**Background**

We rent out handling cells to packing and food plants. A unit stays with a customer for a few months, then moves on. It runs two shifts a day, often with operators who did not choose it. We need a six-axis industrial robot arm on its own floor mounting. It comes with air equipment and a suction gripper for cartons, and customers may fit heavier tools of their own.

**Goals**

- Carry 45 kg, tool included, at a reach of 2.6 m to the wrist centre.
- Hold that load with its centre of mass up to 250 mm ahead of the tool flange and 150 mm off the flange's axis.
- Turn at least 320° about the upright axis, and also reach over its own back.
- Move at 160°/s or more on the three main axes, 220°/s on the next two and 320°/s on the last.
- Return to a taught point within ±0.3 mm.
- Grip cartons of up to 5 kg by two adjoining faces, or by either face alone.
- Let a fitter regrease the joints, and change a motor or the whole wrist, on site.

**Constraints**

- 800 units a year. A middle-priced product: cost matters, but downtime matters more.
- Complete mass up to 800 kg. The floor mounting fits a 900 mm square.
- Tool flange to ISO 9409-1-100-6-M8.
- Our existing cabinet drives six servo axes: 200 V three-phase, 90 V for brakes, 5 V for encoders, 24 V for tools. Plant air is 6 bar.
- Carton dust and occasional splashes, IP54, 0 to 45 °C, inside a guarded cell.
- The load must stay up when power fails.
- The maker has machining, turning, gear cutting, hardening, sheet metal, welding and painting, but no gear-flank grinder. Foundries, forges, plastics moulders and makers of drives, bearings and pneumatics supply it.

---

**1. What the load asks of each axis**

The worst case is the arm stretched out level. The flange is then 2.63 m from the shoulder axis J2, so the payload alone makes 45 × 9.81 × 2.63 = 1,161 N m there. At the elbow J3 it makes 45 × 9.81 × 1.48 = 653 N m. The arm's own weight brings these to an estimated 3,346 and 1,174 N m, still to be tested. At the wrist, the offset load makes 45 × 9.81 × √(0.425² + 0.15²) = 199 N m.

Every kilogram beyond J2 therefore costs drive torque. Mass below J2 costs almost nothing.

**2. Elbow drive on the elbow, with no links or balancer**

A parallel linkage would let the J3 motor sit at the shoulder. But it locks when its bars fall in line, and reaching over the back needs J3 to swing 285°. The motor therefore rides on the elbow.

A spring balancer would relieve J2, at the price of another wearing piece behind a rental machine. I leave it out and size J2 for the full weight. The margin is thin.

Link lengths are 150 mm out to J2, 1,150 to J3, 170 up, and 1,295 to the wrist centre. Reach is 150 + 1,150 + √(170² + 1,295²) = 2,606 mm.

**3. Wrist motors behind the forearm**

Two 5.2 kg motors at the wrist would add 2 × 5.2 × 9.81 × 1.295 = 132 N m to J3, which has none to spare. All three wrist motors sit on the elbow's back wall, close to the J3 axis. Two concentric tubes, 35 and 22 mm in diameter, carry J5 and J6 forward.

The whole forearm turns for J4. A J4 reducer at the front would put 10 kg about 0.9 m further out, some 89 N m more. The cost is that the J4 bearing carries the forearm's tilt, an estimated 840 N m at rest. Its reducer is specified for 1,660 N m, and 3,320 at a stop. No supplier has confirmed that, and one must before release.

**4. Drives**

| Axis | Weight asks, N m | Drive gives, rated / peak | Motor, total ratio |
|---|---|---|---|
| J1 | acceleration only | 1,150 / 4,400 | 12 N m, 120:1 |
| J2 | 3,346 | 3,697 / 8,500 | 30 N m, 145:1 |
| J3 | 1,174 | 1,175 / 2,900 | 12 N m, 129:1 |
| J4 | 199 and the hand | 260 / 570 | 4 N m, 82:1 |
| J5 | 199 and the hand | 250 / 560 | 4 N m, 85:1 |
| J6 | 66 | 165 / 360 | 4 N m, 57:1 |

J2 is 30 × 145 × 0.85 = 3,697 N m, just under its reducer's 3,724. At 133:1 it would give 3,390, short of the 3,465 that a load held ahead of the flange asks. At J3 the reducer's 1,176 N m sets the limit. The cycloidal reducers bring their own main bearings and output seals. Every motor has a spring-applied brake and a battery-backed absolute encoder.

**5. Iron below, aluminium above**

- The base is grey iron and the turret ductile iron.
- The upper arm is hollow A356 with 13 mm walls. In iron it would weigh about 68 kg more, at a lever of half a metre. That is over 300 N m, where J2 has 232 left with the load held ahead of the flange.
- The arm's slimmest section is 164 x 102 mm. J2's whole peak would stress it to about 36 MPa (8.5 kN m over 234,000 mm³).
- The forearm is a 128 mm tube with a 7 mm wall. 1,660 N m makes 22 MPa at its root.
- The 800 x 800 x 25 mm floor plate spreads the anchors to 700 mm. With the arm square to an edge, J2's peak then pulls 8,500 / 0.7 / 2 = 6.1 kN on each of two anchors. On the base's own 376 mm screw spacing it would be 11.3 kN.
- Three dowels in the plate give the base edges to be pushed against, so it returns to its place.

**6. Cables inside, hoses outside**

A dress pack outside would snag in rental use, so the harness runs inside as far as the elbow. J1 and J3 have hollow reducers with offset motors, and pipes of 70 and 52 mm bore. At J2 the wires enter the arm on its axis. At J1 a 22 mm bundle twists ±180° over 600 mm, which lengthens its outer wires by only 0.2%. No wire enters the wrist.

The air hose runs outside in clips, where it can be replaced without opening the arm.

**7. Stops**

J2 meets two urethane buffers about a degree past its range. J3 meets two pads 2.5° past. Its peak torque puts 2,900 / 0.184 = 16 kN on a pad. The pads absorb a slow overrun only, so the controller must brake a fast one. Should it fail, nothing is shown to stop J2 or J3: stops for full speed have to be worked out. J1's turn is ended by the controller; the turret carries a dog for an optional switch or stop.

**8. Gripper**

Four cups on one plate and two on a plate square to it are meant for adjoining faces, but cannot yet take both at once. Each group has its own valve station, with two ejector modules for the four cups and one for the pair, so idle cups do not bleed the working ones. A cup holds about 70 N at 0.6 bar.

**9. Making, at 800 a year**

- Sand castings for base, turret, arm, elbow, forearm, wrist housings and hoods. This volume spreads the patterns, but not dies for pieces this large. Seats that must agree are cut in one set-up where they can be reached.
- Laser-cut sheet and plate for covers, brackets and gripper plates, bent where needed.
- Gears hobbed from 16MnCr5 and case-hardened. Without flank grinding, each tooth is cut 0.08 mm thin to allow for the quench.
- Shafts of 42CrMo4, two with their gears cut on them, with ground seats and seal tracks.
- Turned from bar: the forearm adapter, wrist cartridge, J5 cap and tool disc in 6061-T6, and the cable pipes, head cartridge and tool flange in C45.
- Gaskets die-cut from rubber and sponge.
- Bought: motors, reducers, bearings, seals, bevel gears, connectors, valves, ejector and cups.

**10. Assembly and service**

1. Build the J1 reducer, centre gear and pipe into the upturned turret, then bolt on the base.
2. Set this on the floor plate. Add the J1 motor, J2 reducer, J2 motor, upper arm and duct plate.
3. Build the elbow on the bench with its reducers, gear shafts and motors. Bolt it on through the arm's upper window.
4. Add adapter, drive tubes and forearm.
5. Build the wrist, shim its bevel gears, and slide its splines into the tubes.
6. Thread and clamp the harness, and close the covers.
7. Fit air equipment, gripper and hoses.

Motors come out with their pinions once the hoods are off. At the elbow the equipment shelf comes off first, since the hood rises 20 mm on its way out and has 3 mm above it. The arm must be propped first, since each brake goes with its motor. Each unit must bring its own locks for J2 and J3, sized for the full load. They have to be worked out, for 3,465 N m at J2 and 1,293 at J3, in whatever pose a motor fails. Before a wrist motor comes out the tool must come off, or it can swing down. The wrist comes off with twelve screws after the gripper and hoses. The reducers regrease through ports; the wrist's spur gears need their side cover off.

**11. Check against the brief**

- **45 kg at 2.6 m:** reach met, 2,606 mm. The load is to be tested: with its centre at the flange, J2 is at 90% and J3 at 100% of rated torque, on estimated masses.
- **Offset load:** met by the wrist's drives, 199 of 250 N m before the hand's small share. At full stretch, up to 270 mm more lever adds 119 N m, so J2 needs 3,465 and J3 1,293. J2 gives 3,697, which leaves 7% on estimated masses, so the arm must be weighed. J3 misses it as a continuous hold, with 1,175, and the cell must pull the arm in. J3 needs 145:1, for 12 × 145 × 0.80 = 1,392 N m at 165°/s with its spur gears, and a reducer rated for that. The reducer's size, its seat in the elbow and its weight have to be worked out. J2's 232 N m to spare would carry 20 kg more at the elbow.
- **Turn:** the arm turns 360°. The outside air hose over that turn is to be tested.
- **Over its back:** met by the joints, since J2 at -90° and J3 at 90° lay the forearm level behind the base; missed by the air hose. It then bends to about 40 mm radius, so every unit needs a longer loop, its length to be worked out.
- **Speed:** the gearing gives 165°/s at J2 against the 160 asked, 180 at J1 and J3, then 250 and 360, with J2's motor at 3,990 of its 4,000 rpm. To be tested with the full load at full stretch: lifting it at 160°/s takes 3,346 × 2.79 / 0.85 = 11 kW for a moment from J2's 5.5 kW motor. Its maker must first show 27 N m at 3,870 rpm, or the motor must grow. J3's acceleration is held to 7 rad/s² by the J4 bearing, and to under 5 with the load far out.
- **±0.3 mm:** to be tested. Play in J1's first gears makes about 0.1 mm at full reach.
- **Cartons of 5 kg:** lifted from above, two cups give 140 N against 49. On an upright face with friction of 0.5, the pair alone holds only 70 N, and cartons call for twice their weight, 98 N, so that is missed. It must become four cups, 4 × 70 × 0.5 = 140 N, with a second ejector module to feed them. Two adjoining faces at once are missed, since no carton can touch both plates. The smaller plate must move to the cup side of the larger one and face the same carton. Its place, the way of its hoses and its room beside the wrist have to be worked out, and then tested.
- **Service on site:** missed for the motors of J2 and J3 until their locks are worked out. The rest is met in the layout; grease flow through the reducers is to be tested.
- **Mass:** an estimated 707 kg of the 800 allowed. The 93 left must also cover the pieces still missing from the model, so their weight has to be worked out.
- **Floor mounting:** met, 800 mm square of the 900 allowed; the hose loops beyond it.
- **Flange, cabinet voltages and air:** met, with six M8 on 100 mm, 200, 90, 5 and 24 V, and 6 bar. The buyer must still say whether the cabinet gives J2's 32 A, 74 at its peak, and reads these encoders.
- **IP54, temperature, holding on power loss:** to be tested; missed for a carton once the air runs out. The brakes are there to hold the arm; J2's must be ordered for at least 3,465 / 145 = 24 N m. Valve stations that close without current would drop the carton, so both are normally open, and the ejectors keep sucking while the plant's air lasts. After that the carton falls, so the unit needs an air receiver behind a check valve, sized for a time that the buyer must give.
- **Two shifts a day, and moves between customers:** not shown. The life of reducers, castings and twisting wires has to be worked out, and so has the lift on the four eye bolts.
- **Cost:** not costed; parts and hours must be priced before release.

The model below doesn't have J3's new gearing and reducer, the longer hose loop, the changed gripper, the air receiver, the full-speed stops or the two locks yet. All of them must be in before a unit goes out on hire.

With the gripper's hoses on, J6 must stay within ±200°. The cell's program must also keep the gripper off the floor plate and the forearm's hose stay.

design.py (build123d, millimetres) builds the pieces and their assembly, and ends with product, the parts list, where each made piece names the folder of its shop programs. Its other words: bodies: what moves as one, the first standing still; joins: how the copies of a body hold; joints: a tree, each at 0 in the pose drawn; flexible: thin and springy; couples: gears, screws, belts and cables; order: each copy with the way it comes from, and how far; show: about six seconds of the product at work; stands: false if it is held, hung or bolted down; mounted: what a wall, door or bench holds; yearly: how many are made in a year; spec: the ratings, loads, sizes and flows of such a product; drives: what moves each axis; tools: tool points with their payload; harnesses: wires and cables with their ends, holds and runs, cut to length. Part 1 of 5:

FILE: design.py
"""Six-axis industrial arm, 45 kg at 2,606 mm, on its floor plate, with air equipment and a suction gripper."""

import math
from collections import defaultdict
from functools import cache
from itertools import count
from typing import NamedTuple

from build123d import *


# Every link has x forward, y to the cable side and z up. A place is a Location whose z points out of the metal.
# On a face across X a point is (y, z), across Y it is (x, z), across Z it is (x, y).


def spot(side, level, u=0, v=0):
    origin, x_dir, z_dir = {"X": ((level, u, v), (0, 1, 0), (1, 0, 0)), "Y": ((u, level, v), (1, 0, 0), (0, 1, 0)), "Z": ((u, v, level), (1, 0, 0), (0, 0, 1))}[side[1]]
    return Plane(origin, x_dir, Vector(z_dir) * (1 if side[0] == "+" else -1)).location


def spots(side, level, points):
    return [spot(side, level, u, v) for u, v in points]


def polar(radius, angle, centre=(0, 0)):
    return centre[0] + radius * math.cos(math.radians(angle)), centre[1] + radius * math.sin(math.radians(angle))


def circle_of(diameter, number, first=0, centre=(0, 0)):
    return [polar(diameter / 2, first + 360 * k / number, centre) for k in range(number)]


def clusters(diameter, middles, offsets):
    return [polar(diameter / 2, a + b) for a in middles for b in offsets]


def grid(us, vs):
    return [(u, v) for u in us for v in vs]


def box_outline(u0, u1, v0, v1, radius=0):
    return [(u, v, radius) if radius else (u, v) for u, v in ((u0, v0), (u1, v0), (u1, v1), (u0, v1))]


def centred(width, height, radius):
    return box_outline(-width / 2, width / 2, -height / 2, height / 2, radius)


def mirrored(half):
    """A closed outline from its half above the first axis."""
    return half + [(p[0], -p[1], *p[2:]) for p in reversed(half) if p[1]]


class Via(NamedTuple):
    """In an outline: the middle of an arc between its neighbours."""
    u: float
    v: float


def around(centre, radius, before, after):
    """The anticlockwise arc that an outline takes round a hub, tangent to the lines from and to its neighbours."""
    def touch(p, way):
        return math.degrees(math.atan2(p[1] - centre[1], p[0] - centre[0]) + way * math.acos(radius / math.dist(p[:2], centre)))
    first = touch(before, 1)
    sweep_angle = (touch(after, -1) - first) % 360
    return [before, polar(radius, first, centre), Via(*polar(radius, first + sweep_angle / 2, centre)), polar(radius, first + sweep_angle, centre), after]


FLIP = Rot(180, 0, 0)
PITCH = {3: 0.5, 4: 0.7, 5: 0.8, 6: 1, 8: 1.25, 10: 1.5, 12: 1.75, 16: 2, 20: 2.5}
FINE_PITCH = {8: 1, 10: 1, 12: 1.5, 16: 1.5, 20: 1.5}  # plugs, glands and air fittings
CLEARANCE_D = {3: 3.4, 4: 4.5, 5: 5.5, 6: 6.6, 8: 9, 10: 11, 12: 13.5, 16: 17.5, 20: 24}  # ISO 273
HEAD_D = {3: 5.5, 4: 7, 5: 8.5, 6: 10, 8: 13, 10: 16, 12: 18, 16: 24, 20: 30}  # ISO 4762
SOCKET_AF = {3: 2.5, 4: 3, 5: 4, 6: 5, 8: 6, 10: 8, 12: 10, 16: 14, 20: 17}
COUNTERBORE_D = {4: 8, 5: 10, 6: 11, 8: 14, 10: 18, 12: 20, 16: 26, 20: 42}
HARD_WASHERS = {8: (8.4, 15, 1.6), 12: (13, 24, 2.5), 16: (17, 28, 2.5)}  # bore, outside, thickness
WASHER_SEAT_D = {8: 16, 12: 25, 16: 30}
LEAD_IN, RAMP = 0.5, 1.5
BLEND = 3
SPOT_FACE = 1.6
DRILL_POINT = 0.3  # of the diameter, at 118 degrees
PILOT_PLAY, SEAT_PLAY = 0.015, 0.015  # h7 in H7
SLIP_PLAY = 0.03  # g6 in H7
SPIGOT_PLAY = 0.1
RING_FIT, LARGE_RING_FIT = 0.01, 0.015  # m5 under a bearing's inner ring, m6 on a dowel; to 20 mm, and over
BOND = 0.03  # play for a retaining compound that a puller can break
SEAL_PRESS = 0.3
PLUG_M = 8
END_FLOAT = 0.4  # behind a bearing that only steadies a shaft which its reducer locates
TUBE_FLOAT = 1  # at each end of a drive tube
BACKLASH = 0.08
PINION_ROOM = 9  # on the diameter of a cored hole, for the shift of its core


class Cut(NamedTuple):
    """Like holes. kind: drill, tap, ream, spotface, bore (a round room) or seat (a bore that fits); above: metal cleared over the place;
    drilled: how far the hole under a thread goes on."""
    kind: str
    places: list
    d: float
    depth: float
    above: float = 0
    fine: bool = False
    drilled: float = 0

    @property
    def pitch(self):
        return (FINE_PITCH if self.fine else PITCH)[self.d]

    def within(self, place):
        return self._replace(places=[place.inverse() * p for p in self.places])


def pilot_seat(place, d, depth):
    return Cut("seat", [place], d + SEAT_PLAY, depth)


def port(places, m, depth):
    return Cut("tap", places, m, depth, fine=True)


def grease_ports(places, depth, m=PLUG_M):
    return Cut("tap", places, m, m + 3, above=1, fine=True, drilled=depth)


class Bolts(NamedTuple):
    """A pattern of socket screws. The places lie on the tapped face; grip is what lies between it and the heads, or their hardened washers."""
    places: list
    m: int
    grip: float
    length: int
    washers: bool = False

    @property
    def head_level(self):
        return self.grip + (HARD_WASHERS[self.m][2] if self.washers else 0)

    def within(self, place):
        return self._replace(places=[place.inverse() * p for p in self.places])

    def at(self, place):
        return self._replace(places=[place * p for p in self.places])

    def faces(self):
        return [p * Pos(0, 0, self.grip) for p in self.places]

    def heads(self):
        return [p * Pos(0, 0, self.head_level) for p in self.places]

    def taps(self, through=0):
        return Cut("tap", self.places, self.m, max(through, self.length - self.head_level) + math.ceil(2 * PITCH[self.m]))

    def holes(self):
        return Cut("drill", self.faces(), CLEARANCE_D[self.m], self.grip + 1)

    def holes_from_joint(self):
        return Cut("drill", [p * FLIP for p in self.places], CLEARANCE_D[self.m], self.grip + 1)

    def seats(self, above):
        return Cut("spotface", self.faces(), (WASHER_SEAT_D if self.washers else COUNTERBORE_D)[self.m], 0, above)


class Turned(NamedTuple):
    """A stepped round piece from z = 0 up: (diameter, where it ends) outside and inside."""
    outer: list
    inner: list = []

    @property
    def length(self):
        return self.outer[-1][1]


class Plate(NamedTuple):
    """Flat sheet on z = 0. The laser cuts holes and windows; the rest is drilled."""
    outline: list
    thickness: float
    holes: list = []
    windows: list = []
    drilled: list = []


class Bracket(NamedTuple):
    """Sheet bent along y; the profile is its middle line in (x, z). A window is a place and an outline."""
    profile: list
    thickness: float
    span: tuple
    holes: list = []
    windows: list = []
    drilled: list = []


class Packing(NamedTuple):
    """A flat gasket's thickness: free, as it is drawn, and between its two faces."""
    free: float
    fitted: float

    def on(self, seat):
        return seat * Pos(0, 0, (self.fitted - self.free) / 2)


class Gear(NamedTuple):
    module: float
    teeth: int
    width: float
    backlash: float = BACKLASH

    @property
    def tip_d(self):
        return self.module * (self.teeth + 2)


class DriveTube(NamedTuple):
    """Each mouth has a funnel, a spline to the depth of its socket, and behind that a groove for the broach's chips. The groove's far wall stops the shaft's end."""
    d: float
    wall: float
    length: float
    funnel: float
    spline: Gear
    socket: float

    @property
    def groove_d(self):
        return self.spline.tip_d + 1

    @property
    def groove_end(self):
        return self.spline.width + TUBE_FLOAT


class Motor(NamedTuple):
    """An AC servo with brake and absolute encoder: the flange's face on z = 0, the shaft toward -z."""
    square: float
    flange: float
    stator_end: float
    brake_end: float
    length: float
    cap_d: float
    pilot_d: float
    bolt_circle: float
    bolt_m: int
    bolt_length: int
    shaft_d: float
    shoulder: float
    shaft_end: float
    key: float
    key_top: float
    end_m: int
    power_m: int
    power_at: tuple

    def bolts(self, place=Location(), length=0):
        return Bolts(spots("+Z", 0, circle_of(self.bolt_circle, 4, 45)), self.bolt_m, self.flange, length or self.bolt_length).at(place)

    def sockets(self):
        """Thread and mouth of the sealed round sockets for power and encoder; a driver passes beside them to the screws."""
        x, y, z = self.power_at
        beside_cap = z > self.brake_end
        return [(self.power_m, Pos(x, y, z)), (17, Pos(x, -y, z) if beside_cap else spot("+X", self.cap_d / 2 + 12, 0, self.brake_end + 20))]

    def mount(self, place, length=0):
        return [pilot_seat(place, self.pilot_d, MOTOR_PILOT + 1), self.bolts(place, length).taps()]


def centres(a, b):
    return a.module * (a.teeth + b.teeth) / 2


# ---- Links and pose
SHOULDER = (150, 565)
UPPER_ARM_LENGTH = 1150
ELBOW_OFFSET = 170
FOREARM_LENGTH = 1295
FLANGE_DISTANCE = 175
POSE = {"J1": -49, "J2": 6.5, "J3": -24.7, "J4": 7, "J5": 31, "J6": -6}
TRAVEL = {"J1": (-180, 180), "J2": (-90, 135), "J3": (-80, 205), "J4": (-400, 400), "J5": (-125, 125), "J6": (-400, 400)}
# J3 is counted against the upper arm; with J2 it covers -160 to 280 against the level. The buffers of J2 meet a degree past its range.
J3_OVERRUN = 2.5  # degrees from each end of the range to its stop, 8 mm at the pads

# ---- Motors, gears, bearings and seals
MOTOR_PILOT = 3
LARGE_MOTOR = Motor(174, 16, 165, 225, 270, 84, 114.3, 200, 12, 30, 35, 8, 62, 10, 20.5, 12, 40, (113, -30, 125))
MEDIUM_MOTOR = Motor(130, 12, 145, 195, 235, 80, 110, 145, 8, 22, 24, 10, 45, 8, 15, 8, 23, (82, 24, 130))
SMALL_MOTOR = Motor(90, 9, 92, 128, 165, 56, 80, 100, 6, 20, 14, 5, 30, 5, 9, 5, 17, (38, 16, 139))
J3_MOTOR_SCREW = 28  # two diameters of thread in aluminium
J1_PINION, J1_WHEEL = Gear(2, 33, 22), Gear(2, 114, 22)
J3_PINION, J3_WHEEL = Gear(2, 24, 22), Gear(2, 84, 22)
J4_PINION, J4_WHEEL = Gear(1.5, 40, 14), Gear(1.5, 90, 14)
J5_PINION, J5_WHEEL = Gear(1.5, 35, 12), Gear(1.5, 53, 12)
J6_PINION, J6_WHEEL = Gear(1.5, 40, 12), Gear(1.5, 40, 12)
WRIST_GEAR = Gear(1.5, 26, 10)
J5_MITRE, J6_MITRE = Gear(2, 25, 10), Gear(1.5, 20, 7)
SPLINE_PLAY = 0.1  # 0.05 for the quench, and 0.02 each for the pitch errors of hob and broach
J5_SPLINE, J6_SPLINE = Gear(0.7, 40, 30, SPLINE_PLAY), Gear(0.4, 27, 25, SPLINE_PLAY)  # involute, centred on the flanks, packed with molybdenum paste
J5_RELIEF_D, J6_RELIEF_D = 26, 9.6  # under the root, where the hob runs out
REDUCTION = {"J1": 34.86, "J2": 145, "J3": 36.75, "J4": 36.57, "J5": 57, "J6": 57}
BEARINGS = {"6820": (100, 125, 13), "6816": (80, 100, 10), "6808": (40, 52, 7), "6806": (30, 42, 7), "6902": (15, 28, 7), "6001": (12, 28, 8), "6901": (12, 24, 6), "6801": (12, 21, 5)}
RING_RELIEF_D = 24  # behind a 6902, whose shoulder touches the outer ring only
J1_SEAL, J3_SEAL, J5_SEAL = (80, 100, 10), (60, 80, 8), (45, 55, 7)
OUTER_SHAFT_SEAL, INNER_SHAFT_SEAL = (30, 47, 7), (12, 22, 7)
OUTER_TRACK_D, INNER_TRACK_D = 29.9, 11.95  # h11, so that the bearings pass the seals' tracks without touching
O_RING_CORD, O_RING_GROOVE_WIDTH, O_RING_GROOVE_DEPTH = 1.5, 2, 1.15
# Gaskets: solid rubber between milled faces, thin where three such faces meet, and sponge under sheet covers
RUBBER, THIN_RUBBER, LINING = Packing(2, 1.7), Packing(1, 0.8), Packing(3, 2)

# ---- Floor plate and base; z = 0 is the base's mounting face
FLOOR_PLATE, FLOOR_PLATE_T = 800, 25
ANCHORS = grid((-350, 350), (-350, 350))
BASE_FRONT, BASE_REAR, BASE_SIDE, FOOT_SIDE = 222, -313, 268, 275
BASE_TOP, FOOT_TOP, EYE_PAD_TOP = 160, 30, 132
BASE_WALL = 20
HUMP_FRONT, HUMP_REAR, HUMP_SIDE, HUMP_TOP = -176, -300, 207, 195
BASE_BOSS_D, BASE_BOSS_BOTTOM, BASE_BOSS_TOP = 320, 138, 178
WASHER_T = 3
FOOT_BOLTS = Bolts(spots("+Z", 0, grid((-188, 188), (-240, 240))), 20, FOOT_TOP - 1 + WASHER_T, 55)
DOWEL_D, DOWEL_LENGTH, DOWEL_SUNK = 20, 55, 23
DOWELS = [(BASE_FRONT + DOWEL_D / 2, 222), (BASE_FRONT + DOWEL_D / 2, -222), (-204, FOOT_SIDE + DOWEL_D / 2)]
EYES = spots("+Z", EYE_PAD_TOP, grid((126, -244), (-243, 243)))
EARTH_BOLT = Bolts([spot("+Y", FOOT_SIDE, -284, 26)], 8, 1, 16)
FORK_TAPS = [Cut("tap", spots(side, level, grid((-278,), (56, 112))), 12, 18) for side, level in (("+Y", FOOT_SIDE), ("-Y", -FOOT_SIDE))]
AIR_INLET = spot("-X", HUMP_REAR, -28, 181) * Rot(0, 0, -18)
HUMP_PLUG = spot("+Z", HUMP_TOP, -283, 130)  # it closes the port for purging the cable room with air
RATING_PAD = box_outline(-212, -155, 109, 144, 3)
MARK_BOLT = Bolts([spot("+Z", 171, 30, 190)], 6, 0, 10)  # on the lug that J1's zero is set against
SWITCH_SEAT_TAPS = Cut("tap", spots("+Z", HUMP_TOP, grid((-272,), (-90, -56))), 8, 12)
PANEL_T = 4
PANEL_PAD_H = 3
PANEL_SEAT = spot("-X", HUMP_REAR - PANEL_PAD_H, 0, 86)
PANEL_PLACE = PANEL_SEAT * Pos(0, 0, RUBBER.fitted)
PANEL_SIZE, PANEL_WINDOW = (330, 156), (290, 116)
PANEL_BOLTS = Bolts(spots("+Z", 0, grid((-156, 0, 156), (-69, 69))), 6, RUBBER.fitted + PANEL_T, 16).at(PANEL_SEAT)
SOCKET_PLACES = {name: PANEL_PLACE * Pos(u, 0, PANEL_T) for name, u in (("Signal", -20), ("Power", 50))}
SOCKET_CUTOUTS = {"Signal": (36, 86), "Power": (36, 112)}  # heavy-duty housings, sizes 16 B and 24 B
SOCKET_BOLTS = {name: Bolts(spots("+Z", 0, grid((-16, 16), (-pitch / 2, pitch / 2))), 4, 4, 8) for name, pitch in (("Signal", 103), ("Power", 130))}
INSERT_DEPTH = 14
BATTERY_PLACE = PANEL_PLACE * Pos(-98, 0, PANEL_T)
BATTERY_CUTOUT = (76, 76)
BATTERY_BOLTS = Bolts(spots("+Z", 0, grid((-30, 30), (-47, 47))), 4, 4, 8)

# ---- J1: the carrier stands on the base, the case turns with the turret
J1_CARRIER_D, J1_CARRIER_FACE, J1_CARRIER_TOP = 280, 174, 276
J1_CASE_D, J1_CASE_BOTTOM, J1_PILOT_D = 364, 182, 300
J1_PILOT_DEPTH = 12  # the turret's seat opens into the floor of the pinion's room
TURRET_BOTTOM, TURRET_FLANGE_TOP, TURRET_FLANGE_D = 270, 285, 430
DRUM_D, DRUM_TOP = 370, 352
J1_CARRIER_BOLTS = Bolts(spots("-Z", J1_CARRIER_FACE, circle_of(236, 9)), 16, 35, 60)
J1_CASE_BOLTS = Bolts(spots("-Z", TURRET_BOTTOM, [p for k, p in enumerate(circle_of(332, 16)) if k != 10]), 12, 70, 90)  # none under the pinion
# New grease from the nipple on the turret drives the old down through the reducer, its carrier and the base to the drain plug. The turret's plug vents the gear room
J1_DRAIN_HOLE, J1_DRAIN_D = spot("+Z", J1_CARRIER_FACE, -2, -116), 9
J1_DRAIN_PLUG, J1_DRAIN_LUG = spot("-Y", -199, J1_DRAIN_HOLE.position.X, 160), (32, 26)
J1_MOTOR_FACE = 340
J1_MOTOR_PLACE = spot("+Z", J1_MOTOR_FACE, *polar(centres(J1_PINION, J1_WHEEL), 225))
J1_BEARING_LEVEL, J1_SEAL_LEVEL = 320, 335
PIPE_FLANGE_T = 6
J1_PIPE = Turned([(96 - SPIGOT_PLAY, PIPE_FLANGE_T), (79.5, 160), (J1_SEAL[0], 184)], [(70, 184)])

# ---- Turret
TURRET_WALL_Y, J2_SEAT_Y, J2_MOTOR_FACE = 46, 60, -20
J2_BARREL_D = 344
TURRET_REAR, TURRET_REAR_TOP = -248, 570
TOWER_X, TOWER_Y, TOWER_TOP, DECK_TOP = (-136, -20), 102, 575, 430
SEAM_LEAN = 28
SHOULDER_SEAM = Plane((0, -44, TURRET_REAR_TOP), (1, 0, 0), (0, *polar(1, 180 - SEAM_LEAN)))
SHOULDER_HOOD_JOINT = SHOULDER_SEAM.offset(RUBBER.fitted)


def on_shoulder_seam(points):
    return [(x, (z - TURRET_REAR_TOP) / math.cos(math.radians(SEAM_LEAN)), *r) for x, z, *r in points]


BUCKET = [(TURRET_REAR, TURRET_REAR_TOP, 8), (TURRET_REAR, 390, 20), (-195, 300, 20), (190, 300, 20), (278, 430, 30), (278, 660, 30), (205, 722, 30), (80, 722, 30)]
BUCKET_ROOM = [(-226, 555, 10), (-226, 396, 16), (-193, J1_MOTOR_FACE), (191, J1_MOTOR_FACE), (256, 437, 16), (256, 650, 16), (197, 700, 16), (85, 700, 16)]
HOOD_WALL, HOOD_FLANGE_T, HOOD_BRIM, CREASE = 5, 6, 16, 14
SHOULDER_HOOD_BOLTS = Bolts([SHOULDER_SEAM.location * Pos(*p) for p in on_shoulder_seam(
    [(-239, 565), (-160, 602), (-74, 642), (12, 682), (96, 714), (269, 640), (269, 540), (269, 440), (228, 370), (170, 309), (55, 309), (-60, 309), (-175, 309), (-239, 400), (-239, 482)])], 6, RUBBER.fitted + HOOD_FLANGE_T, 16)
COVER_T = 2
COVER_GRIP, COVER_MARGIN = LINING.fitted + COVER_T, 8
TOWER_BOLTS = Bolts(spots("+Y", TOWER_Y, grid((-121, -35), (450, 558))), 6, COVER_GRIP, 14)
DECK_BOLTS = Bolts(spots("+Z", DECK_TOP, grid((-121, -35), (133, 241))), 6, COVER_GRIP, 14)
BUTTON_HEAD_D, BUTTON_HEAD_H = 10.5, 3.3  # ISO 7380 M6, on the plates of tower and deck: the upper arm passes close over them
TOWER_SEAT, DECK_SEAT = spot("+Y", TOWER_Y, -78, 504), spot("+Z", DECK_TOP, -78, 187)
HAND_HOLE = box_outline(-33, 33, -46, 46, 10)  # under each of these plates, and under a like one on the base's far flank
BASE_COVER_SEAT = spot("-Y", -BASE_SIDE, 0, 58) * Rot(0, 0, 90)
BASE_COVER_BOLTS = TOWER_BOLTS.within(TOWER_SEAT).at(BASE_COVER_SEAT)
BUFFER_D, BUFFER_H, BUFFER_Y = 54, 24, 76
REAR_BUFFER = spot("+Z", 601, -79, BUFFER_Y)
FRONT_BUFFER = Pos(206, BUFFER_Y, 333) * Rot(0, 70, 0)
DOG_T = 4
DOG_PLACE = Rot(0, 0, 15) * Pos(0, 0, TURRET_BOTTOM)
DOG_PROFILE = [(186, -DOG_T / 2), (219, -DOG_T / 2), (219, -32), (284, -32)]
DOG_BOLTS = Bolts(spots("-Z", 0, grid((197,), (-13, 13))), 8, DOG_T, 20).at(DOG_PLACE)
DOG_PIN_BOLT = Bolts([spot("+Z", -34, 241, 0)], 10, DOG_T, 20).at(DOG_PLACE)
DOG_PIN = Turned([(26, 32)])  # J1 makes a whole turn, which the controller ends; the switch or stop block for this pin is an option that bolts to the hump
SWITCH_TAPS = Cut("tap", spots("-Z", TURRET_BOTTOM, [polar(201, a) for a in range(30, 200, 15)]), 8, 18)
TURRET_PLUG = spot("+Z", 366, -162, 70)
J1_GREASE_WAY = (306, 318)
J1_NIPPLE = spot("+Z", DRUM_TOP, 30, 124)
DRUM_BOLT = Bolts([spot("+Z", DRUM_TOP, 126, 84)], 10, 0, 20)  # it blanks the thread for a lifting eye
J2_PORTS = [Pos(SHOULDER[0], 22, SHOULDER[1]) * Rot(0, angle, 0) * Pos(0, 0, J2_BARREL_D / 2) for angle in (67.5, 135)]

# ---- Cable duct from the turret's trough to the J2 axis
DUCT_FACE, DUCT_T, CABLE_COVER_TOP = 265, 10, 311
DUCT_SEAM = DUCT_FACE + DUCT_T
DUCT_OUTLINE = [(-128, 412, 6), (-128, 322, 12), *around(SHOULDER, 76, (-8, 300, 30), (70, 562, 60)), (-80, 412, 40)]
CABLE_COVER_CROWN = [(-126, 396, 6), (-126, 346, 6), (-72, 346), (-72, 318, 6), (-9, 306, 24), (204, 530, 20), (219, 570, 30), (162, 634, 30), (-66, 396, 20)]
CABLE_COVER_ROOM = [(-119, 389, 6), (-119, 353, 6), (-64, 353, 6), (-64, 324, 6), (-26, 317, 6), (-10, 338, 30), (182, 536, 30), (204, 569, 24), (161, 618, 24), (-60, 389, 24)]
CABLE_COVER_BOLTS = Bolts(spots("+Y", DUCT_SEAM, [(196, 611), (105, 611), (196, 520), (23, 499), (-74, 403), (-92, 332), (96, 424), (8, 331)]), 6, 16, 25)
DUCT_BOLTS = Bolts(spots("+Y", DUCT_FACE, [(-116, 340), (-116, 398), (-32, 333), (-32, 414)]), 6, 3.5, 16)
DUCT_MOUTH, DUCT_MOUTH_D, DUCT_EYE_D = (-72, 372), 50, 80

# ---- J2 and the upper arm; the arm's origin is on the J2 axis
J2_CASE_D, J2_PILOT_D, J2_FLANGE_END, J2_CARRIER_D, J2_CARRIER_FACE = 336, 284, 90, 250, 114
J2_CARRIER_BACK = 12
J2_CASE_BOLTS = Bolts(spots("+Y", J2_SEAT_Y, circle_of(310, 16, 11.25, SHOULDER)), 12, J2_FLANGE_END - J2_SEAT_Y, 50)
J2_MOTOR_PLACE = spot("-Y", J2_MOTOR_FACE, *SHOULDER) * Rot(0, 0, 180)
HUB_BACK, HUB_FLOOR, HUB_RIM, HUB_BOSS_TOP = 110, 142, 190, 262
HUB_R, HUB_RIM_R, HUB_RECESS_R, HUB_BOSS_R = 162, 155, 138, 72
V_RING_D, V_RING_WIDTH = 130, 9  # it turns with the hub's boss, and its lip runs on the duct plate
V_RING_SEAT = DUCT_FACE - V_RING_WIDTH
HUB_CLUSTERS = (29, 151, 270)
HUB_SMALL_BOLTS = Bolts(spots("+Y", J2_CARRIER_FACE, clusters(230, HUB_CLUSTERS, (-26, -13, 0, 13, 26))), 12, 26, 45, washers=True)
HUB_LARGE_BOLTS = Bolts(spots("+Y", J2_CARRIER_FACE, clusters(178, HUB_CLUSTERS, (-10, 10))), 16, 26, 50, washers=True)
HUB_BOSSES = [(131, -58), (-131, -58)]
J2_GREASE_AT = (76, -70)
HUB_PLUG = spot("+Y", HUB_FLOOR, *J2_GREASE_AT)  # new grease enters here, and drives the old through the reducer to the ports of the turret's barrel
ARM_WALL = 13
ARM_COVER_FACE, HEAD_BACK, HEAD_FLOOR, HEAD_R, HEAD_BOTTOM = 243, 137, 160, 105, 1018
# along the arm, half width, inner face, outer face
ARM_ROWS = [(110, 92, 112, 236), (220, 87, 115, 236), (330, 83, 119, 233), (440, 82, 122, 232), (550, 82, 124, 232), (660, 82, 126, 232), (770, 82, 128, 232), (850, 82, 130, 232), (920, 84, 132, 233), (980, 95, 135, 236), (1040, 103, 139, 238)]
FAIRING_ROWS = [(30, 154, 111, 189), (130, 131, 113, 192), (230, 105, 118, 196), (350, 76, 124, 200)]
ARM_PAD = [(-74, 112, 10), (74, 112, 10), (74, 268, 10), (-74, 268, 10)]
STOP_LUG = [(64, 190, 4), (87, 190, 4), (115, 251, 4), (64, 258, 4)]
LOWER_COVER_POINTS = grid((-63, 63), (125, 251))
LOWER_COVER_BOLTS = Bolts(spots("+Y", ARM_COVER_FACE, LOWER_COVER_POINTS[:3]), 6, COVER_GRIP, 14)
CLIP_T = 1
LOWER_CLIP_BOLT = Bolts(spots("+Y", ARM_COVER_FACE, LOWER_COVER_POINTS[3:]), 6, COVER_GRIP + CLIP_T, 16)
UPPER_COVER = [(-68, 1020, 3), (68, 1020, 3), *around((0, UPPER_ARM_LENGTH), 102, (103, 1086, 6), (-103, 1086, 6))]
UPPER_COVER_BOLTS = Bolts(spots("+Y", ARM_COVER_FACE, [(s * x, z) for x, z in ((31, 1238), (86, 1183), (95, 1089), (63, 1028)) for s in (1, -1)]), 6, COVER_GRIP, 14)
UPPER_CLIP_BOLT = Bolts([spot("+Y", ARM_COVER_FACE, -94, 1033)], 6, CLIP_T, 10)
SPARE_TAP = Cut("tap", [spot("+Y", ARM_COVER_FACE, 93, 1034)], 10, 14)
J3_GREASE_AT = (-64, 29)
ARM_PLUG = Pos(0, 0, UPPER_ARM_LENGTH) * spot("+Y", ARM_COVER_FACE, *J3_GREASE_AT)

# ---- J3 and the elbow; its origin is on the J3 axis
J3_CASE_D, J3_PILOT_D, J3_SEAT_Y, J3_FLANGE_END, J3_CARRIER_D, J3_CARRIER_FACE = 250, 200, 100, 120, 160, 140
J3_CASE_BOLTS = Bolts(spots("+Y", J3_SEAT_Y, circle_of(230, 14, 4)), 10, J3_FLANGE_END - J3_SEAT_Y, 40)
J3_CARRIER_BOLTS = Bolts(spots("+Y", J3_CARRIER_FACE, clusters(128, (95, 215, 335), (-36, -12, 12, 36))), 12, 19, 40, washers=True)
ELBOW_SIDE, J3_MOTOR_FACE, WRIST_MOTOR_FACE, ELBOW_TOP = 90, -6, 90, 303
WING_FRONT = WRIST_MOTOR_FACE + 16
J3_MOTOR_ANGLE = 168
J3_MOTOR_AT = polar(centres(J3_PINION, J3_WHEEL), J3_MOTOR_ANGLE)
J3_MOTOR_PLACE = spot("-Y", J3_MOTOR_FACE, *J3_MOTOR_AT) * Rot(0, 0, J3_MOTOR_ANGLE - 180)
J3_BEARING_LEVEL, J3_SEAL_LEVEL = 20, 9
J3_PIPE = Turned([(76 - SPIGOT_PLAY, PIPE_FLANGE_T), (59.5, 134), (J3_SEAL[0], 152)], [(52, 152)])
ELBOW_SEAM_LEAN, ELBOW_SEAM_OUT = 35, 182
ELBOW_SEAM = Plane(Rot(0, -ELBOW_SEAM_LEAN, 0) * Pos(0, 0, ELBOW_SEAM_OUT))
ELBOW_RIM = [(237, J3_MOTOR_FACE), (237, ELBOW_SIDE), (-8, ELBOW_SIDE, 6), (-144, 16, 6), (-144, J3_MOTOR_FACE)]
ELBOW_SEAT_END = 231  # along the seam, where the cutter has to leave before the wing
ELBOW_BACK = [(-222, 66), (-214, -16, 20), (-172, -90, 20), (-70, -126, 20), (104, -126), (104, 170), (-76, 170)]
ELBOW_WING = [(J3_MOTOR_FACE, -126), (J3_MOTOR_FACE, 60), (ELBOW_SIDE, 60), (ELBOW_SIDE, ELBOW_TOP, 10), (-142, ELBOW_TOP, 16), (-212, 120, 20), (-212, -96, 16)]
HOOD_FRONT = [(-144, 300, 6), (-210, 124, 20), (-210, -94, 14), (J3_MOTOR_FACE, -124)]
# Hood and housing are milled on all three faces, and drilled from them. The hood slides into their corner; each gasket gives 0.2, less than the play of the other screws.
ELBOW_HOOD_BOLTS = [Bolts(places, 6, THIN_RUBBER.fitted + HOOD_FLANGE_T, 16) for places in (
    [ELBOW_SEAM.location * Pos(*p) for p in ((104, 81), (-5, 81), (-72, 44.5), (-132, 12))],
    spots("-Y", J3_MOTOR_FACE, [(-206.5, 4), (-185, -48.5), (-110, -102), (20, -117)]),
    spots("-X", WRIST_MOTOR_FACE, [(-143, 277), (-161, 228), (-179, 180), (-197, 131), (-180, -89), (-70, -105)]))]
ELBOW_HOOD_WAY_OFF, ELBOW_CLAMP_WAY_OFF = [(-105, -3, 20), (0, -300, 0)], [(0, 0, 8), (0, -150, 0)]
AIR_OUTLET, AIR_OUTLET_BOSS = Pos(-214, -34, 44) * Rot(0, -90 - ELBOW_SEAM_LEAN, 0), 22
HOOD_FLANK = ((0, -127, 298), (0, -0.934, 0.357))
GROMMET_PLACE, GROMMET_HOLE_D = Plane(HOOD_FLANK[0], (1, 0, 0), HOOD_FLANK[1]).location * Pos(-105, -75), 18
FOREARM_AXIS = (0, ELBOW_OFFSET)
J4_MOTOR_PLACE = spot("-X", WRIST_MOTOR_FACE, *polar(centres(J4_PINION, J4_WHEEL), 138, FOREARM_AXIS)) * Rot(0, 0, 90)
J5_MOTOR_PLACE = spot("-X", WRIST_MOTOR_FACE, *polar(centres(J5_PINION, J5_WHEEL), 212, FOREARM_AXIS)) * Rot(0, 0, 180)
J6_MOTOR_PLACE = spot("-X", WRIST_MOTOR_FACE, *polar(centres(J6_PINION, J6_WHEEL), 70, FOREARM_AXIS)) * Rot(0, 0, 90)
GEAR_FLOOR, J6_GEAR_X, J5_GEAR_X, J4_GEAR_X = 107, 109, 123, 139
REAR_BEARING_X = GEAR_FLOOR - BEARINGS["6902"][2]
GEARBOX_WALL = 14
NOSE_D, NOSE_END = 190, 205
# The two pads pass under the upper arm, and land flat on the milled flanks of a wedge on its inner face.
STOP_PAD, STOP_PAD_BACK, STOP_PAD_R, STOP_PAD_Y = (44, 36, 10), 3, 184, 112
STOP_PAD_ANGLES = (15.5, 39.5)
STOP_WEDGE_ANGLE = 90 + TRAVEL["J3"][0] - J3_OVERRUN + STOP_PAD_ANGLES[0]  # of each flank, from the arm's middle line
STOP_WEDGE_RADII, STOP_WEDGE_TIP, STOP_WEDGE_TOP, STOP_WEDGE_FOOT = (158, 210), 295, 100, 132
STOP_PAD_PLACES = [Rot(0, -angle, 0) * Pos(STOP_PAD_R, STOP_PAD_Y) * side * Pos(0, 0, -STOP_PAD[2]) for angle, side in zip(STOP_PAD_ANGLES[::-1], (Location(), FLIP))]
STOP_PAD_BOLTS = Bolts(spots("+Z", 0, grid((-11, 11), (0,))), 4, STOP_PAD_BACK, 12)  # sunk flush in the steel back, 7 under the urethane's face
SUNK_HEAD_D = 9  # ISO 10642 M4
ELBOW_PLUG = spot("+Y", 96, 147, 203)
ELBOW_GUSSET, ELBOW_GUSSET_Z = [(-180, 4), (-180, 15), (-98, 58), (-84, 58), (-84, 4)], (-69, -57)
J3_BARREL_R, GEARBOX_FRONT = 116, 166
J3_PORTS = [spot("-Z", -J3_BARREL_R, 0, 36)]
GEARBOX_PORTS = spots("+X", GEARBOX_FRONT, grid((-94,), (108, 232)))
ELBOW_COVER_SEAT = spot("+X", WING_FRONT, -108, -33)
ELBOW_COVER_BOLTS = Bolts(spots("+Z", 0, grid((-82, 0, 82), (-42, 42))), 6, COVER_GRIP, 14).at(ELBOW_COVER_SEAT)
ELBOW_HAND_HOLE = box_outline(-4, 72, -30, 30, 10)  # the harness is guided out of the J3 pipe through it

# ---- J4 and the forearm; x runs along its axis from abreast of J3
J4_CASE_D, J4_PILOT_D, J4_CASE_END, J4_CARRIER_D, J4_CARRIER_FACE = 166, 140, 259, 124, 263
J4_CASE_BOLTS = Bolts(spots("+X", NOSE_END, circle_of(152, 12, 15)), 6, 46, 60)
ADAPTER_START, ADAPTER_END = 260, 300
ROOT_PILOT_D, WRIST_PILOT_D, FOREARM_SPIGOT = 128, 80, 4  # the forearm has a spigot at each end, turned between the same centres
ADAPTER = Turned([(J4_CASE_D, ADAPTER_END - ADAPTER_START)], [(J4_CARRIER_D + SEAT_PLAY, 3), (BEARINGS["6806"][1] + BOND, 10), (38, 26), (OUTER_SHAFT_SEAL[1], 34), (ROOT_PILOT_D, ADAPTER_END - ADAPTER_START)])
J4_CARRIER_BOLTS = Bolts(spots("+X", J4_CARRIER_FACE, circle_of(88, 8)), 8, 31, 45, washers=True)
FOREARM_D, FOREARM_WALL, FOREARM_NECK_D, WRIST_FLANGE_D = 128, 7, 86, 120
ROOT_FLANGE_END, NECK_START, NECK_END, FRONT_FLANGE_START, FOREARM_END = 318, 1030, 1085, 1135, 1153
FOREARM_BORE, FOREARM_THROAT_D, CENTRE_CHAMFER, ROOT_FILLET = FOREARM_D - 2 * FOREARM_WALL, 64, 2, 2.5
ROOT_BOLTS = Bolts(spots("+X", ADAPTER_END, circle_of(150, 12, 15)), 8, ROOT_FLANGE_END - ADAPTER_END, 35, washers=True)
WRIST_CLUSTERS = (70, 160, 250, 340)
WRIST_BOLTS = Bolts(spots("-X", FOREARM_END, clusters(103, WRIST_CLUSTERS, (-17, 0, 17))), 8, FOREARM_END - FRONT_FLANGE_START - SPOT_FACE, 35, washers=True)
BACK_SEAT, BACK_SEAT_FLOOR = (54, 8), 41.5  # a slot across the neck faces the washers' seats of each cluster
FOREARM_RIBS = (25, 115, 205, 295)
FOREARM_PAD_TOP = 78
BRACKET_T, SHELF_T, STAY_T = 3, 4, 5
SADDLE_BOLTS = Bolts(spots("+Z", FOREARM_PAD_TOP, grid((540, 870), (-32, 32))), 8, BRACKET_T, 16)
OUTER_TUBE, INNER_TUBE = DriveTube(35, 4, 831, 2.5, J5_SPLINE, 24), DriveTube(22, 6, 749, 4, J6_SPLINE, 17)
TUBE_GUIDE_D, TUBE_GUIDE_X = 36.5, (1118, 1128)  # a web in the neck holds the tubes up to the wrist's splines until these carry them
J5_GEAR_SHAFT = Turned([(J5_WHEEL.tip_d, J5_WHEEL.width), (33, 16), (30 + LARGE_RING_FIT, 25), (29.5, 138), (30 - BOND, 149), (OUTER_TRACK_D, 174), (J5_RELIEF_D, 181), (J5_SPLINE.tip_d, 211)],
                       [(28 + BOND, 7), (RING_RELIEF_D, 8), (18, 198), (21 + BOND, 204), (INNER_SHAFT_SEAL[1], 211)])
J6_GEAR_SHAFT = Turned([(15 + RING_FIT, 7), (19, 9), (J6_WHEEL.tip_d, 21), (19, 23), (15 + RING_FIT, 32), (14.5, 221), (12 + RING_FIT, 227), (INNER_TRACK_D, 239), (J6_RELIEF_D, 245), (J6_SPLINE.tip_d, 270)])

# ---- Wrist; its origin is the wrist centre
WRIST_JOINT = FOREARM_END - FOREARM_LENGTH
WRIST_FLANGE_END, WRIST_NECK, WRIST_CORE_D, WRIST_ROOM_D = -127, (84, 72), 80, 66
NECK_PAD, NECK_TAPS = box_outline(-96, -65, -22, 22, 3), Cut("tap", spots("+Y", WRIST_NECK[0] / 2, grid((-58,), (-10, 10))), 4, 6)
J5_CARRIER_FACE, J5_FLANGE_INSIDE, J5_CARRIER_D, J5_PILOT_D, J5_CASE_D = -52, -38, 112, 130, 166
J5_RING_D, J5_RING_INSIDE, J5_SEAT_Y, J5_FLANGE_END = 172, -64, -84, -100
J5_CARRIER_BOLTS = Bolts(spots("+Y", J5_CARRIER_FACE, clusters(98, (80, 280), (-30, -10, 10, 30))), 8, J5_FLANGE_INSIDE - J5_CARRIER_FACE - SPOT_FACE, 25, washers=True)
J5_CAP = Turned([(J5_CASE_D, 6), (136, 22)], [(J5_PILOT_D + SEAT_PLAY, 18)])
J5_CASE_BOLTS = Bolts(spots("-Y", J5_SEAT_Y, circle_of(151, 12, 15)), 6, 22, 35)
CARTRIDGE_D, CARTRIDGE_NOSE, CARTRIDGE_FLANGE_T, CARTRIDGE_BOLT_CIRCLE = 58, (56, 13), 7, 68
CARTRIDGE_SEAT_X = WRIST_JOINT + FOREARM_SPIGOT + 1 + CARTRIDGE_FLANGE_T  # its flange lies sunk in the bore that takes the forearm's spigot
CARTRIDGE_X = CARTRIDGE_SEAT_X - CARTRIDGE_FLANGE_T - CARTRIDGE_NOSE[1]
WRIST_CARTRIDGE = Turned([CARTRIDGE_NOSE, (WRIST_PILOT_D - 1, CARTRIDGE_SEAT_X - CARTRIDGE_X), (CARTRIDGE_D - SLIP_PLAY, 102)], [(OUTER_SHAFT_SEAL[1], 7), (42 + BOND, 17), (38, 95), (42 + BOND, 102)])
CARTRIDGE_BOLTS = Bolts(spots("-X", CARTRIDGE_SEAT_X, circle_of(CARTRIDGE_BOLT_CIRCLE, 4, 45)), 4, 3, 10)
JACKING_TAPS = Cut("tap", spots("-X", CARTRIDGE_SEAT_X - CARTRIDGE_FLANGE_T, circle_of(CARTRIDGE_BOLT_CIRCLE, 2)), 4, CARTRIDGE_FLANGE_T + 2)
J5_STUB_X, J6_STUB_X = -190, -226
J5_STUB = Turned([(J5_SPLINE.tip_d, 30), (J5_RELIEF_D, 37), (OUTER_TRACK_D, 47), (30 + LARGE_RING_FIT, 59), (29.5, 133), (30 + LARGE_RING_FIT, 142), (33, 145.5), (25 + LARGE_RING_FIT, 168)],
                 [(INNER_SHAFT_SEAL[1], 7), (21 + BOND, 15), (18, 158), (21 + BOND, 168)])
J6_STUB = Turned([(J6_SPLINE.tip_d, 25), (J6_RELIEF_D, 31), (INNER_TRACK_D, 43), (12 + RING_FIT, 53), (11.5, 192), (12 + RING_FIT, 204), (14.5, 205.5), (10 + RING_FIT, 214.5)])
CIRCLIPS = {30: (28.6, 1.5, 1.6, 36), 12: (11.5, 1, 1.1, 15.5)}  # DIN 471: groove, thickness, groove's width, outside
J5_STUB_GROOVE, J6_STUB_GROOVE = 50, 46
MITRE_HUBS = {J5_MITRE: (25, 11.7, 36, 20, 44), J6_MITRE: (10, 4.2, 18, 11, 20)}  # bore, flat, hub; front and back from the apex
SHIM_D, SHIM_T = {25: 35, 10: 16}, 0.5  # DIN 988, one behind each mitre gear; picked from 0.2 to 0.8 to set its mesh
MITRE_SET_SCREW = Cut("tap", [spot("+X", MITRE_HUBS[J5_MITRE][2] / 2, 0, 38)], 5, 7)

SET_SCREW_LENGTH = 6
CROSS_SHAFT_Y, CROSS_BEARINGS_Y, CROSS_BORE_D = 11.5, (32, 69), 22
WAVE_WASHER, WAVE_WASHER_HEIGHT = (23, 27.6, 0.3), 1.4  # 3.4 when free: 40 N on the outer ring, which slides
SIDE_GEAR_BORE, SIDE_KEY, SIDE_KEY_LENGTH, SIDE_KEY_FLOOR, SIDE_KEY_Y = 11, 4, 8, 3, 82.5  # DIN 6885 A
CROSS_SHAFT = Turned([(10 + RING_FIT, 9), (16, 20.5), (12 + RING_FIT, 32), (11.5, 54), (12 + RING_FIT, 65), (SIDE_GEAR_BORE + RING_FIT, 77)])
BEARING_SPACER = Turned([(16, 29)], [(12.1, 29)])
GEAR_CASE_FACE, GEAR_CASE_FLOOR, GEAR_CASE_TOP, WRIST_HUB_END = 68, 78, 97, 77
SEAL_SLEEVE, SEAL_BOSS_D = Turned([(J5_SEAL[0], 17)], [(BEARINGS["6808"][0], 17)]), 64
WRIST_HUB_START, SEAL_BOSS_FACE = GEAR_CASE_FACE - SEAL_SLEEVE.length, GEAR_CASE_FACE - J5_SEAL[2] - 1
IDLER_X = centres(WRIST_GEAR, WRIST_GEAR)
FRONT_SHAFT_X = 2 * IDLER_X
SIDE_GEAR = Turned([(16, 2), (WRIST_GEAR.tip_d, 12)], [(SIDE_GEAR_BORE, 12)])
IDLER_GEAR = Turned([(WRIST_GEAR.tip_d, WRIST_GEAR.width)], [(24 + BOND, 8), (21, 10)])
IDLER_PIN_D, IDLER_PIN_PRESS = 12, 0.04  # s6 in H7
IDLER_PIN = Turned([(IDLER_PIN_D + IDLER_PIN_PRESS, 10), (15, 13), (12 + RING_FIT, 23)])
IDLER_GROOVE = 20.1
CARTRIDGE_NIP = 0.03  # by which its collar stands proud, so that the gear case's screws clamp it
HEAD_CARTRIDGE = Turned([(40 - SLIP_PLAY, 30), (45.8, 36 + CARTRIDGE_NIP), (40 - SLIP_PLAY, 45)], [(28 + BOND, 8), (CROSS_BORE_D, 37 - WAVE_WASHER_HEIGHT), (28 + BOND, 45)])
GEAR_CASE_OUTLINE = mirrored([(115, 0, 10), (97, 43, 10), (-32, 43, 10), (-50, 0, 10)])
GEAR_CASE_FOOT = mirrored([(106, 62, 5), (45, 62, 5)])
GEAR_CASE_ROOM = box_outline(-31, 102, -30, 30, 22)  # milled, floor and walls
GEAR_CASE_BOLTS = Bolts(spots("+Y", GEAR_CASE_FACE, [*grid((56, 76, 96), (-53,)), (96, 53)]), 6, GEAR_CASE_FLOOR - GEAR_CASE_FACE, 20)
WRIST_STAY_BOLTS = Bolts(spots("+Y", GEAR_CASE_FACE, grid((56, 76), (53,))), 6, GEAR_CASE_BOLTS.grip + STAY_T, 25)
GEAR_COVER_BOLTS = Bolts(spots("+Y", GEAR_CASE_TOP, mirrored([(108, 0), (92, 36), (41, 36), (-27, 36), (-42, 0)])), 5, BRACKET_T, 12)
J6_SEAT_X, J6_PILOT_D, J6_CASE_D, J6_FLANGE_END, J6_CARRIER_D, J6_CARRIER_FACE = 112, 110, 134, 130, 96, 156
J6_CASE_BOLTS = Bolts(spots("+X", J6_SEAT_X, circle_of(122, 12, 15)), 5, J6_FLANGE_END - J6_SEAT_X, 28)
J5_PORTS = [spot("+Z", WRIST_CORE_D / 2, 0, 14), spot("-Z", -WRIST_CORE_D / 2, 0, -14)]
J6_PORTS = [Pos(90, -6, 0) * Rot(0, angle, 0) * Pos(0, 0, 33) for angle in (-51, -129)]
TOOL_FLANGE_X = 153
TOOL_FLANGE = Turned([(125 - SLIP_PLAY, FLANGE_DISTANCE - TOOL_FLANGE_X)], [(J6_CARRIER_D + SEAT_PLAY, 3), (30, 16), (63, 22)])  # ISO 9409-1-100-6-M8
J6_CARRIER_BOLTS = Bolts(spots("+X", J6_CARRIER_FACE, circle_of(80, 6, 15)), 8, 10, 25)
J6_ANVIL_PORT = port([spot("+X", J6_CARRIER_FACE)], 12, 16)  # a pin backs the input through it while the mitre gear is pressed on; then it is plugged
TOOL_BOLTS = Bolts(spots("+X", FLANGE_DISTANCE, circle_of(100, 6, 30)), 8, 12, 25)
TOOL_DOWEL = spot("+X", FLANGE_DISTANCE, *polar(50, 180))  # ISO 9409-1: midway between two threads

# ---- Rubber-lined clamps of the harness
# Those of J1 and J3 stand as far apart along the axis as the housings allow, so that the wires twist over a long straight stretch.
CLAMP_BOLT = Bolts([Location()], 6, CLIP_T, 12)
CLAMP_BRACKET_T = 4
CLAMP_BRACKET_PLACE = spot("-X", WRIST_MOTOR_FACE, -140, -11.5) * Rot(0, 0, -90)
CLAMP_BRACKET_BOLTS = Bolts(spots("+Z", 0, grid((-22,), (-9, 9))), 6, CLAMP_BRACKET_T, 14)
ON_BRACKET = spot("+X", CLAMP_BRACKET_T / 2, 0, 72.5)
# Two posts hang from the hump's roof behind the panel's window, so that a straight driver reaches the base's bracket and both earth screws through it.
POST_FACE, POST_T, POST_BOTTOM, POST_SPANS = -238, 22, 101, ((-78, -1), (99, 131))
BASE_BRACKET_PLACE = Plane((POST_FACE - CLAMP_BRACKET_T, -21, 92), (0, 0, -1), (1, 0, 0)).location
BASE_BRACKET_BOLTS = CLAMP_BRACKET_BOLTS._replace(places=[BASE_BRACKET_PLACE * place * FLIP for place in CLAMP_BRACKET_BOLTS.faces()])
CLAMPS = {  # place of the screw, size
    "base": (BASE_BRACKET_PLACE * ON_BRACKET, 22),
    "turret": (spot("-Y", J2_MOTOR_FACE, 2, 535) * Rot(0, 0, 180), 22),
    "trough": (spot("+Z", 360, -66, 175) * Rot(0, 0, 180), 15),
    "duct": (spot("+Y", DUCT_SEAM, 14, 448) * Rot(0, 0, 45), 15),
    "lower arm": (spot("+Y", 168, 16, 205) * Rot(0, 0, 180), 15),
    "upper arm": (spot("+Y", 188, 16, 1056) * Rot(0, 0, 180), 15),
    "elbow": (CLAMP_BRACKET_PLACE * ON_BRACKET * Rot(0, 0, 90), 15),
}
# Each earth screw holds one lug and nothing else, on a contact washer and a spot that is masked from the paint.
EARTH_BOSS_D, EARTH_BOSS_H = 20, 3
SCREEN_BOLT, PE_BOLT = (EARTH_BOLT._replace(places=[spot("-X", POST_FACE - EARTH_BOSS_H, y, 128)]) for y in (-62, 115))
PANEL_EARTH_BOLT = EARTH_BOLT._replace(places=[PANEL_PLACE * Pos(125, -25, PANEL_T)])

# ---- Equipment on the elbow
EQUIPMENT_BOLTS = Bolts(spots("+Z", ELBOW_TOP, grid((110,), (-100, -20, 60))), 8, SHELF_T, 16)
SHELF_PLACE = Pos(0, 0, ELBOW_TOP) * Rot(0, 0, 90)
SHELF_TOP, SHELF_SIDE = ELBOW_TOP + SHELF_T, 106
SHELF_SQUARE, SHELF_SQUARE_PITCH = 10, 19.5
TIE_SLOT = (12, 4)
BOX_SIZE, BOX_WALL = (150, 100, 82), 1.5
BOX_PLACE = Pos(27, 41, SHELF_TOP)
BOX_BOLTS = Bolts(spots("+Z", 0, grid((-58, 58), (-20, 20))), 4, BOX_WALL, 6)
LID_BOLTS = Bolts(spots("+Z", BOX_SIZE[2], grid((-67, 67), (-42, 42))), 4, BOX_WALL, 8)
GLAND_PLACES = [*spots("+Y", BOX_SIZE[1] / 2, grid((37, -31), (47,))), spot("-Y", -BOX_SIZE[1] / 2, 37, 47)]
BOARD_SIZE, BOARD_T, BOARD_LEVEL = (84, 54), 1.6, 10
BOARD_BOLTS = Bolts(spots("+Z", 0, grid((-37, 37), (-22, 22))), 3, BOARD_T, 6)
VALVE_PLATE_BOLTS = Bolts(spots("+Z", SHELF_TOP, grid((-40, 45), (-110, -25))), 4, SHELF_T, 8)
VALVE_PLACE = Pos(-115, 1, SHELF_TOP + SHELF_T)
VALVE_SIZE = (66, 90, 92)
VALVE_BOLTS = Bolts(spots("-Z", 0, grid((-20, 20), (-30, 30))), 5, SHELF_T, 12)
VALVE_PORTS = [spot("+Z", VALVE_SIZE[2], 14, 15), *spots("-X", -VALVE_SIZE[0] / 2, [(22, 66), (0, 78), (-22, 58), (-20, 78)])]  # pilot in, pilot out, first outlet, supply, second outlet
VALVE_LEAD = spot("+Y", VALVE_SIZE[1] / 2, 20, 16)
TOOL_SOCKET = spot("+X", WING_FRONT, -170, 92)
LINE_D = 16
CLIP_PLACES = [LOWER_CLIP_BOLT.places[0] * Pos(0, 0, COVER_GRIP) * Rot(0, 0, 140), UPPER_CLIP_BOLT.places[0] * Rot(0, 0, 138)]


def clip_eye(d, twist=0):
    return Pos(d / 2 + 10, 0, d / 2 + 2) * Rot(twist - 90, 0, 0)


CLIP_EYES = {"P clip": clip_eye(LINE_D), "Twisted P clip": clip_eye(LINE_D, -28)}

# ---- Equipment on the forearm and wrist
SADDLE_TOP, SADDLE_TIE_X = FOREARM_PAD_TOP + BRACKET_T, 532
EJECTOR_PLACE = Pos(682, 0, SADDLE_TOP)
EJECTOR_SIZE = (178, 70, 100)
EJECTOR_BOLTS = Bolts(spots("-Z", 0, grid((-70, 70), (-22, 22))), 5, BRACKET_T, 12)
MODULE_PITCH = 29
MODULE_LEVELS = [26 + k * MODULE_PITCH for k in range(3)]  # the lower two draw on the side cups, the top one on the wing's
SILENCER_PLACES = spots("+X", EJECTOR_SIZE[0] / 2, grid((10,), MODULE_LEVELS))
EJECTOR_PORTS = [*spots("-X", -EJECTOR_SIZE[0] / 2, grid((9, -9), (12,))), spot("+Z", EJECTOR_SIZE[2] + 13, -30, 0)]  # two supplies, the wing's vacuum
SUCTION_BORE, CUFF_D, CUFF_LENGTH = 22, 28, 26
HOSE_STAY_BOLTS = Bolts(spots("+Z", FOREARM_PAD_TOP, grid((903,), (-11, 11))), 5, BRACKET_T + STAY_T, 16)
WRIST_STAY_PLACE, WRIST_STAY_HEIGHT = spot("+Y", GEAR_CASE_FLOOR, 66, 53) * Rot(0, 0, -90), 61

# ---- Gripper, in the flange's frame
TOOL_DISC_X, TOOL_DISC_END = FLANGE_DISTANCE - 5, 197
TOOL_DISC = Turned([(63 - SPIGOT_PLAY, 5), (152, TOOL_DISC_END - TOOL_DISC_X)])
BEAM_SECTION, BEAM_Y, BEAM_END = (60, 30), 20, 514
BEAM_SIDE = BEAM_Y - BEAM_SECTION[0] / 2
BEAM_BOLTS = Bolts(spots("-X", TOOL_DISC_END, [(3, 0), (40, 0)]), 8, 12, 30)
GRIPPER_T, WING_X = 12, 490  # the lips of the wing's cups stand 30 ahead of the beam, and 16 with their bellows drawn in
CUP_PLATE_PLACE, WING_PLACE, GUSSET_PLACE = spot("-Y", BEAM_SIDE), spot("+X", WING_X), spot("-Y", 50)
CUP_PLATE_BOLTS = Bolts(spots("-Y", BEAM_SIDE, grid((335, 400, 465), (0,))), 8, GRIPPER_T, 25)
WING_BOLTS = Bolts(spots("+X", WING_X, grid((BEAM_SIDE - GRIPPER_T / 2,), (-45, -120, -195))), 6, GRIPPER_T, 25)
GUSSET_BOLTS = Bolts(spots("+X", WING_X, grid((50 - GRIPPER_T / 2,), (-40, -125))), 6, GRIPPER_T, 25)
SIDE_CUPS = spots("-Y", BEAM_SIDE - GRIPPER_T, grid((334, 410), (62, -215)))
SPARE_HOLES = spots("-Y", BEAM_SIDE - GRIPPER_T, [*grid((366, 421, 476), (75,)), (360, -83), (413, -141), (440, -162)])
WING_CUP_Y, WING_MIDDLE, WING_CUP_PITCH = 98, -113, 166
WING_CUPS = spots("+X", WING_X + GRIPPER_T, [(WING_CUP_Y, WING_MIDDLE + side * WING_CUP_PITCH / 2) for side in (1, -1)])
TEE_PLACE, TEE_LENGTH, TEE_ANGLES = spot("-X", WING_X, WING_CUP_Y, WING_MIDDLE), 34, (-90, 90)
SIDE_PORT = spot("+X", 19, 0, 14)
RELIEF_PLACE, RELIEF_LENGTH = spot("-X", WING_X, 8, -92), 80
FITTING_LENGTH, UNION_LENGTH, GLAND_LENGTH, TOOL_SOCKET_LENGTH = 20, 30, 17, 16
MANIFOLD_PLACE, MANIFOLD_D, MANIFOLD_H = spot("+Y", BEAM_SIDE, 372, -215), 46, 60
MANIFOLD_SPIGOT = Pos(0, 0, 41) * Rot(0, 0, 215) * spot("+X", 24 + CUFF_LENGTH)
MANIFOLD_PORTS = spots("+Z", MANIFOLD_H, circle_of(30, 5, 18))


# ---- Features that the pieces are built from


def shape_of(outline):
    """The face inside an outline of corners (u, v), rounded corners (u, v, radius) and arcs (Via)."""
    path = []
    for before, p, after in zip(outline[-1:] + outline[:-1], outline, outline[1:] + outline[:1]):
        if len(p) == 2:
            path.append(p)
            continue
        corner = Vector(p[:2])
        a, b = ((Vector(q[:2]) - corner).normalized() for q in (before, after))
        half = math.acos(a.dot(b)) / 2
        start, end = (corner + way * (p[2] / math.tan(half)) for way in (a, b))
        middle = corner + (a + b).normalized() * (p[2] / math.sin(half) - p[2])
        path += [(start.X, start.Y), Via(middle.X, middle.Y), (end.X, end.Y)]
    with BuildSketch() as sketch:
        with BuildLine():
            for p, q, r in zip(path, path[1:] + path[:1], path[2:] + path[:2]):
                if isinstance(q, Via):
                    ThreePointArc(p, tuple(q), r)
                elif not isinstance(p, Via):
                    Line(p, q)
        make_face()
    return sketch.face()


def drawn_in(outline, margin, radius):
    """An anticlockwise outline of corners, smaller by a margin all round."""
    ways = [(Vector(b[:2]) - Vector(a[:2])).normalized() for a, b in zip(outline, outline[1:] + outline[:1])]
    corners = [Vector(p[:2]) + Vector(-a.Y - b.Y, a.X + b.X) * (margin / (1 + a.dot(b))) for p, a, b in zip(outline, ways[-1:] + ways, ways)]
    return [(p.X, p.Y, radius) for p in corners]


def across(axis, level):
    return {"X": Plane.YZ.offset(level), "Y": Plane.XZ.offset(-level), "Z": Plane.XY.offset(level)}[axis] if isinstance(axis, str) else axis.offset(level)


def slab(axis, start, end, outline, edge=0, draft=0):
    """An outline extruded along an axis, or off a plane; the far end's edges are rounded."""
    way = across(axis, end).origin - across(axis, start).origin
    section = across(axis, start) * (shape_of(outline) if isinstance(outline, list) else outline)
    with BuildPart() as part:
        extrude(section if section.normal_at().dot(way) > 0 else -section, way.length, taper=draft)
        if edge:
            fillet(part.faces().sort_by(Axis((0, 0, 0), way))[-1].edges(), edge)
    return part.part


def disc(axis, start, end, diameter, centre=(0, 0), edge=0, draft=0):
    return slab(axis, start, end, Pos(*centre) * Face(Wire.make_circle(diameter / 2)), edge, draft)


def spun(profile, place=Location()):
    """An outline of (radius, z) revolved about the z of a place."""
    with BuildPart() as part:
        revolve(Plane.XZ * shape_of(profile), Axis.Z)
    return part.part.moved(place)
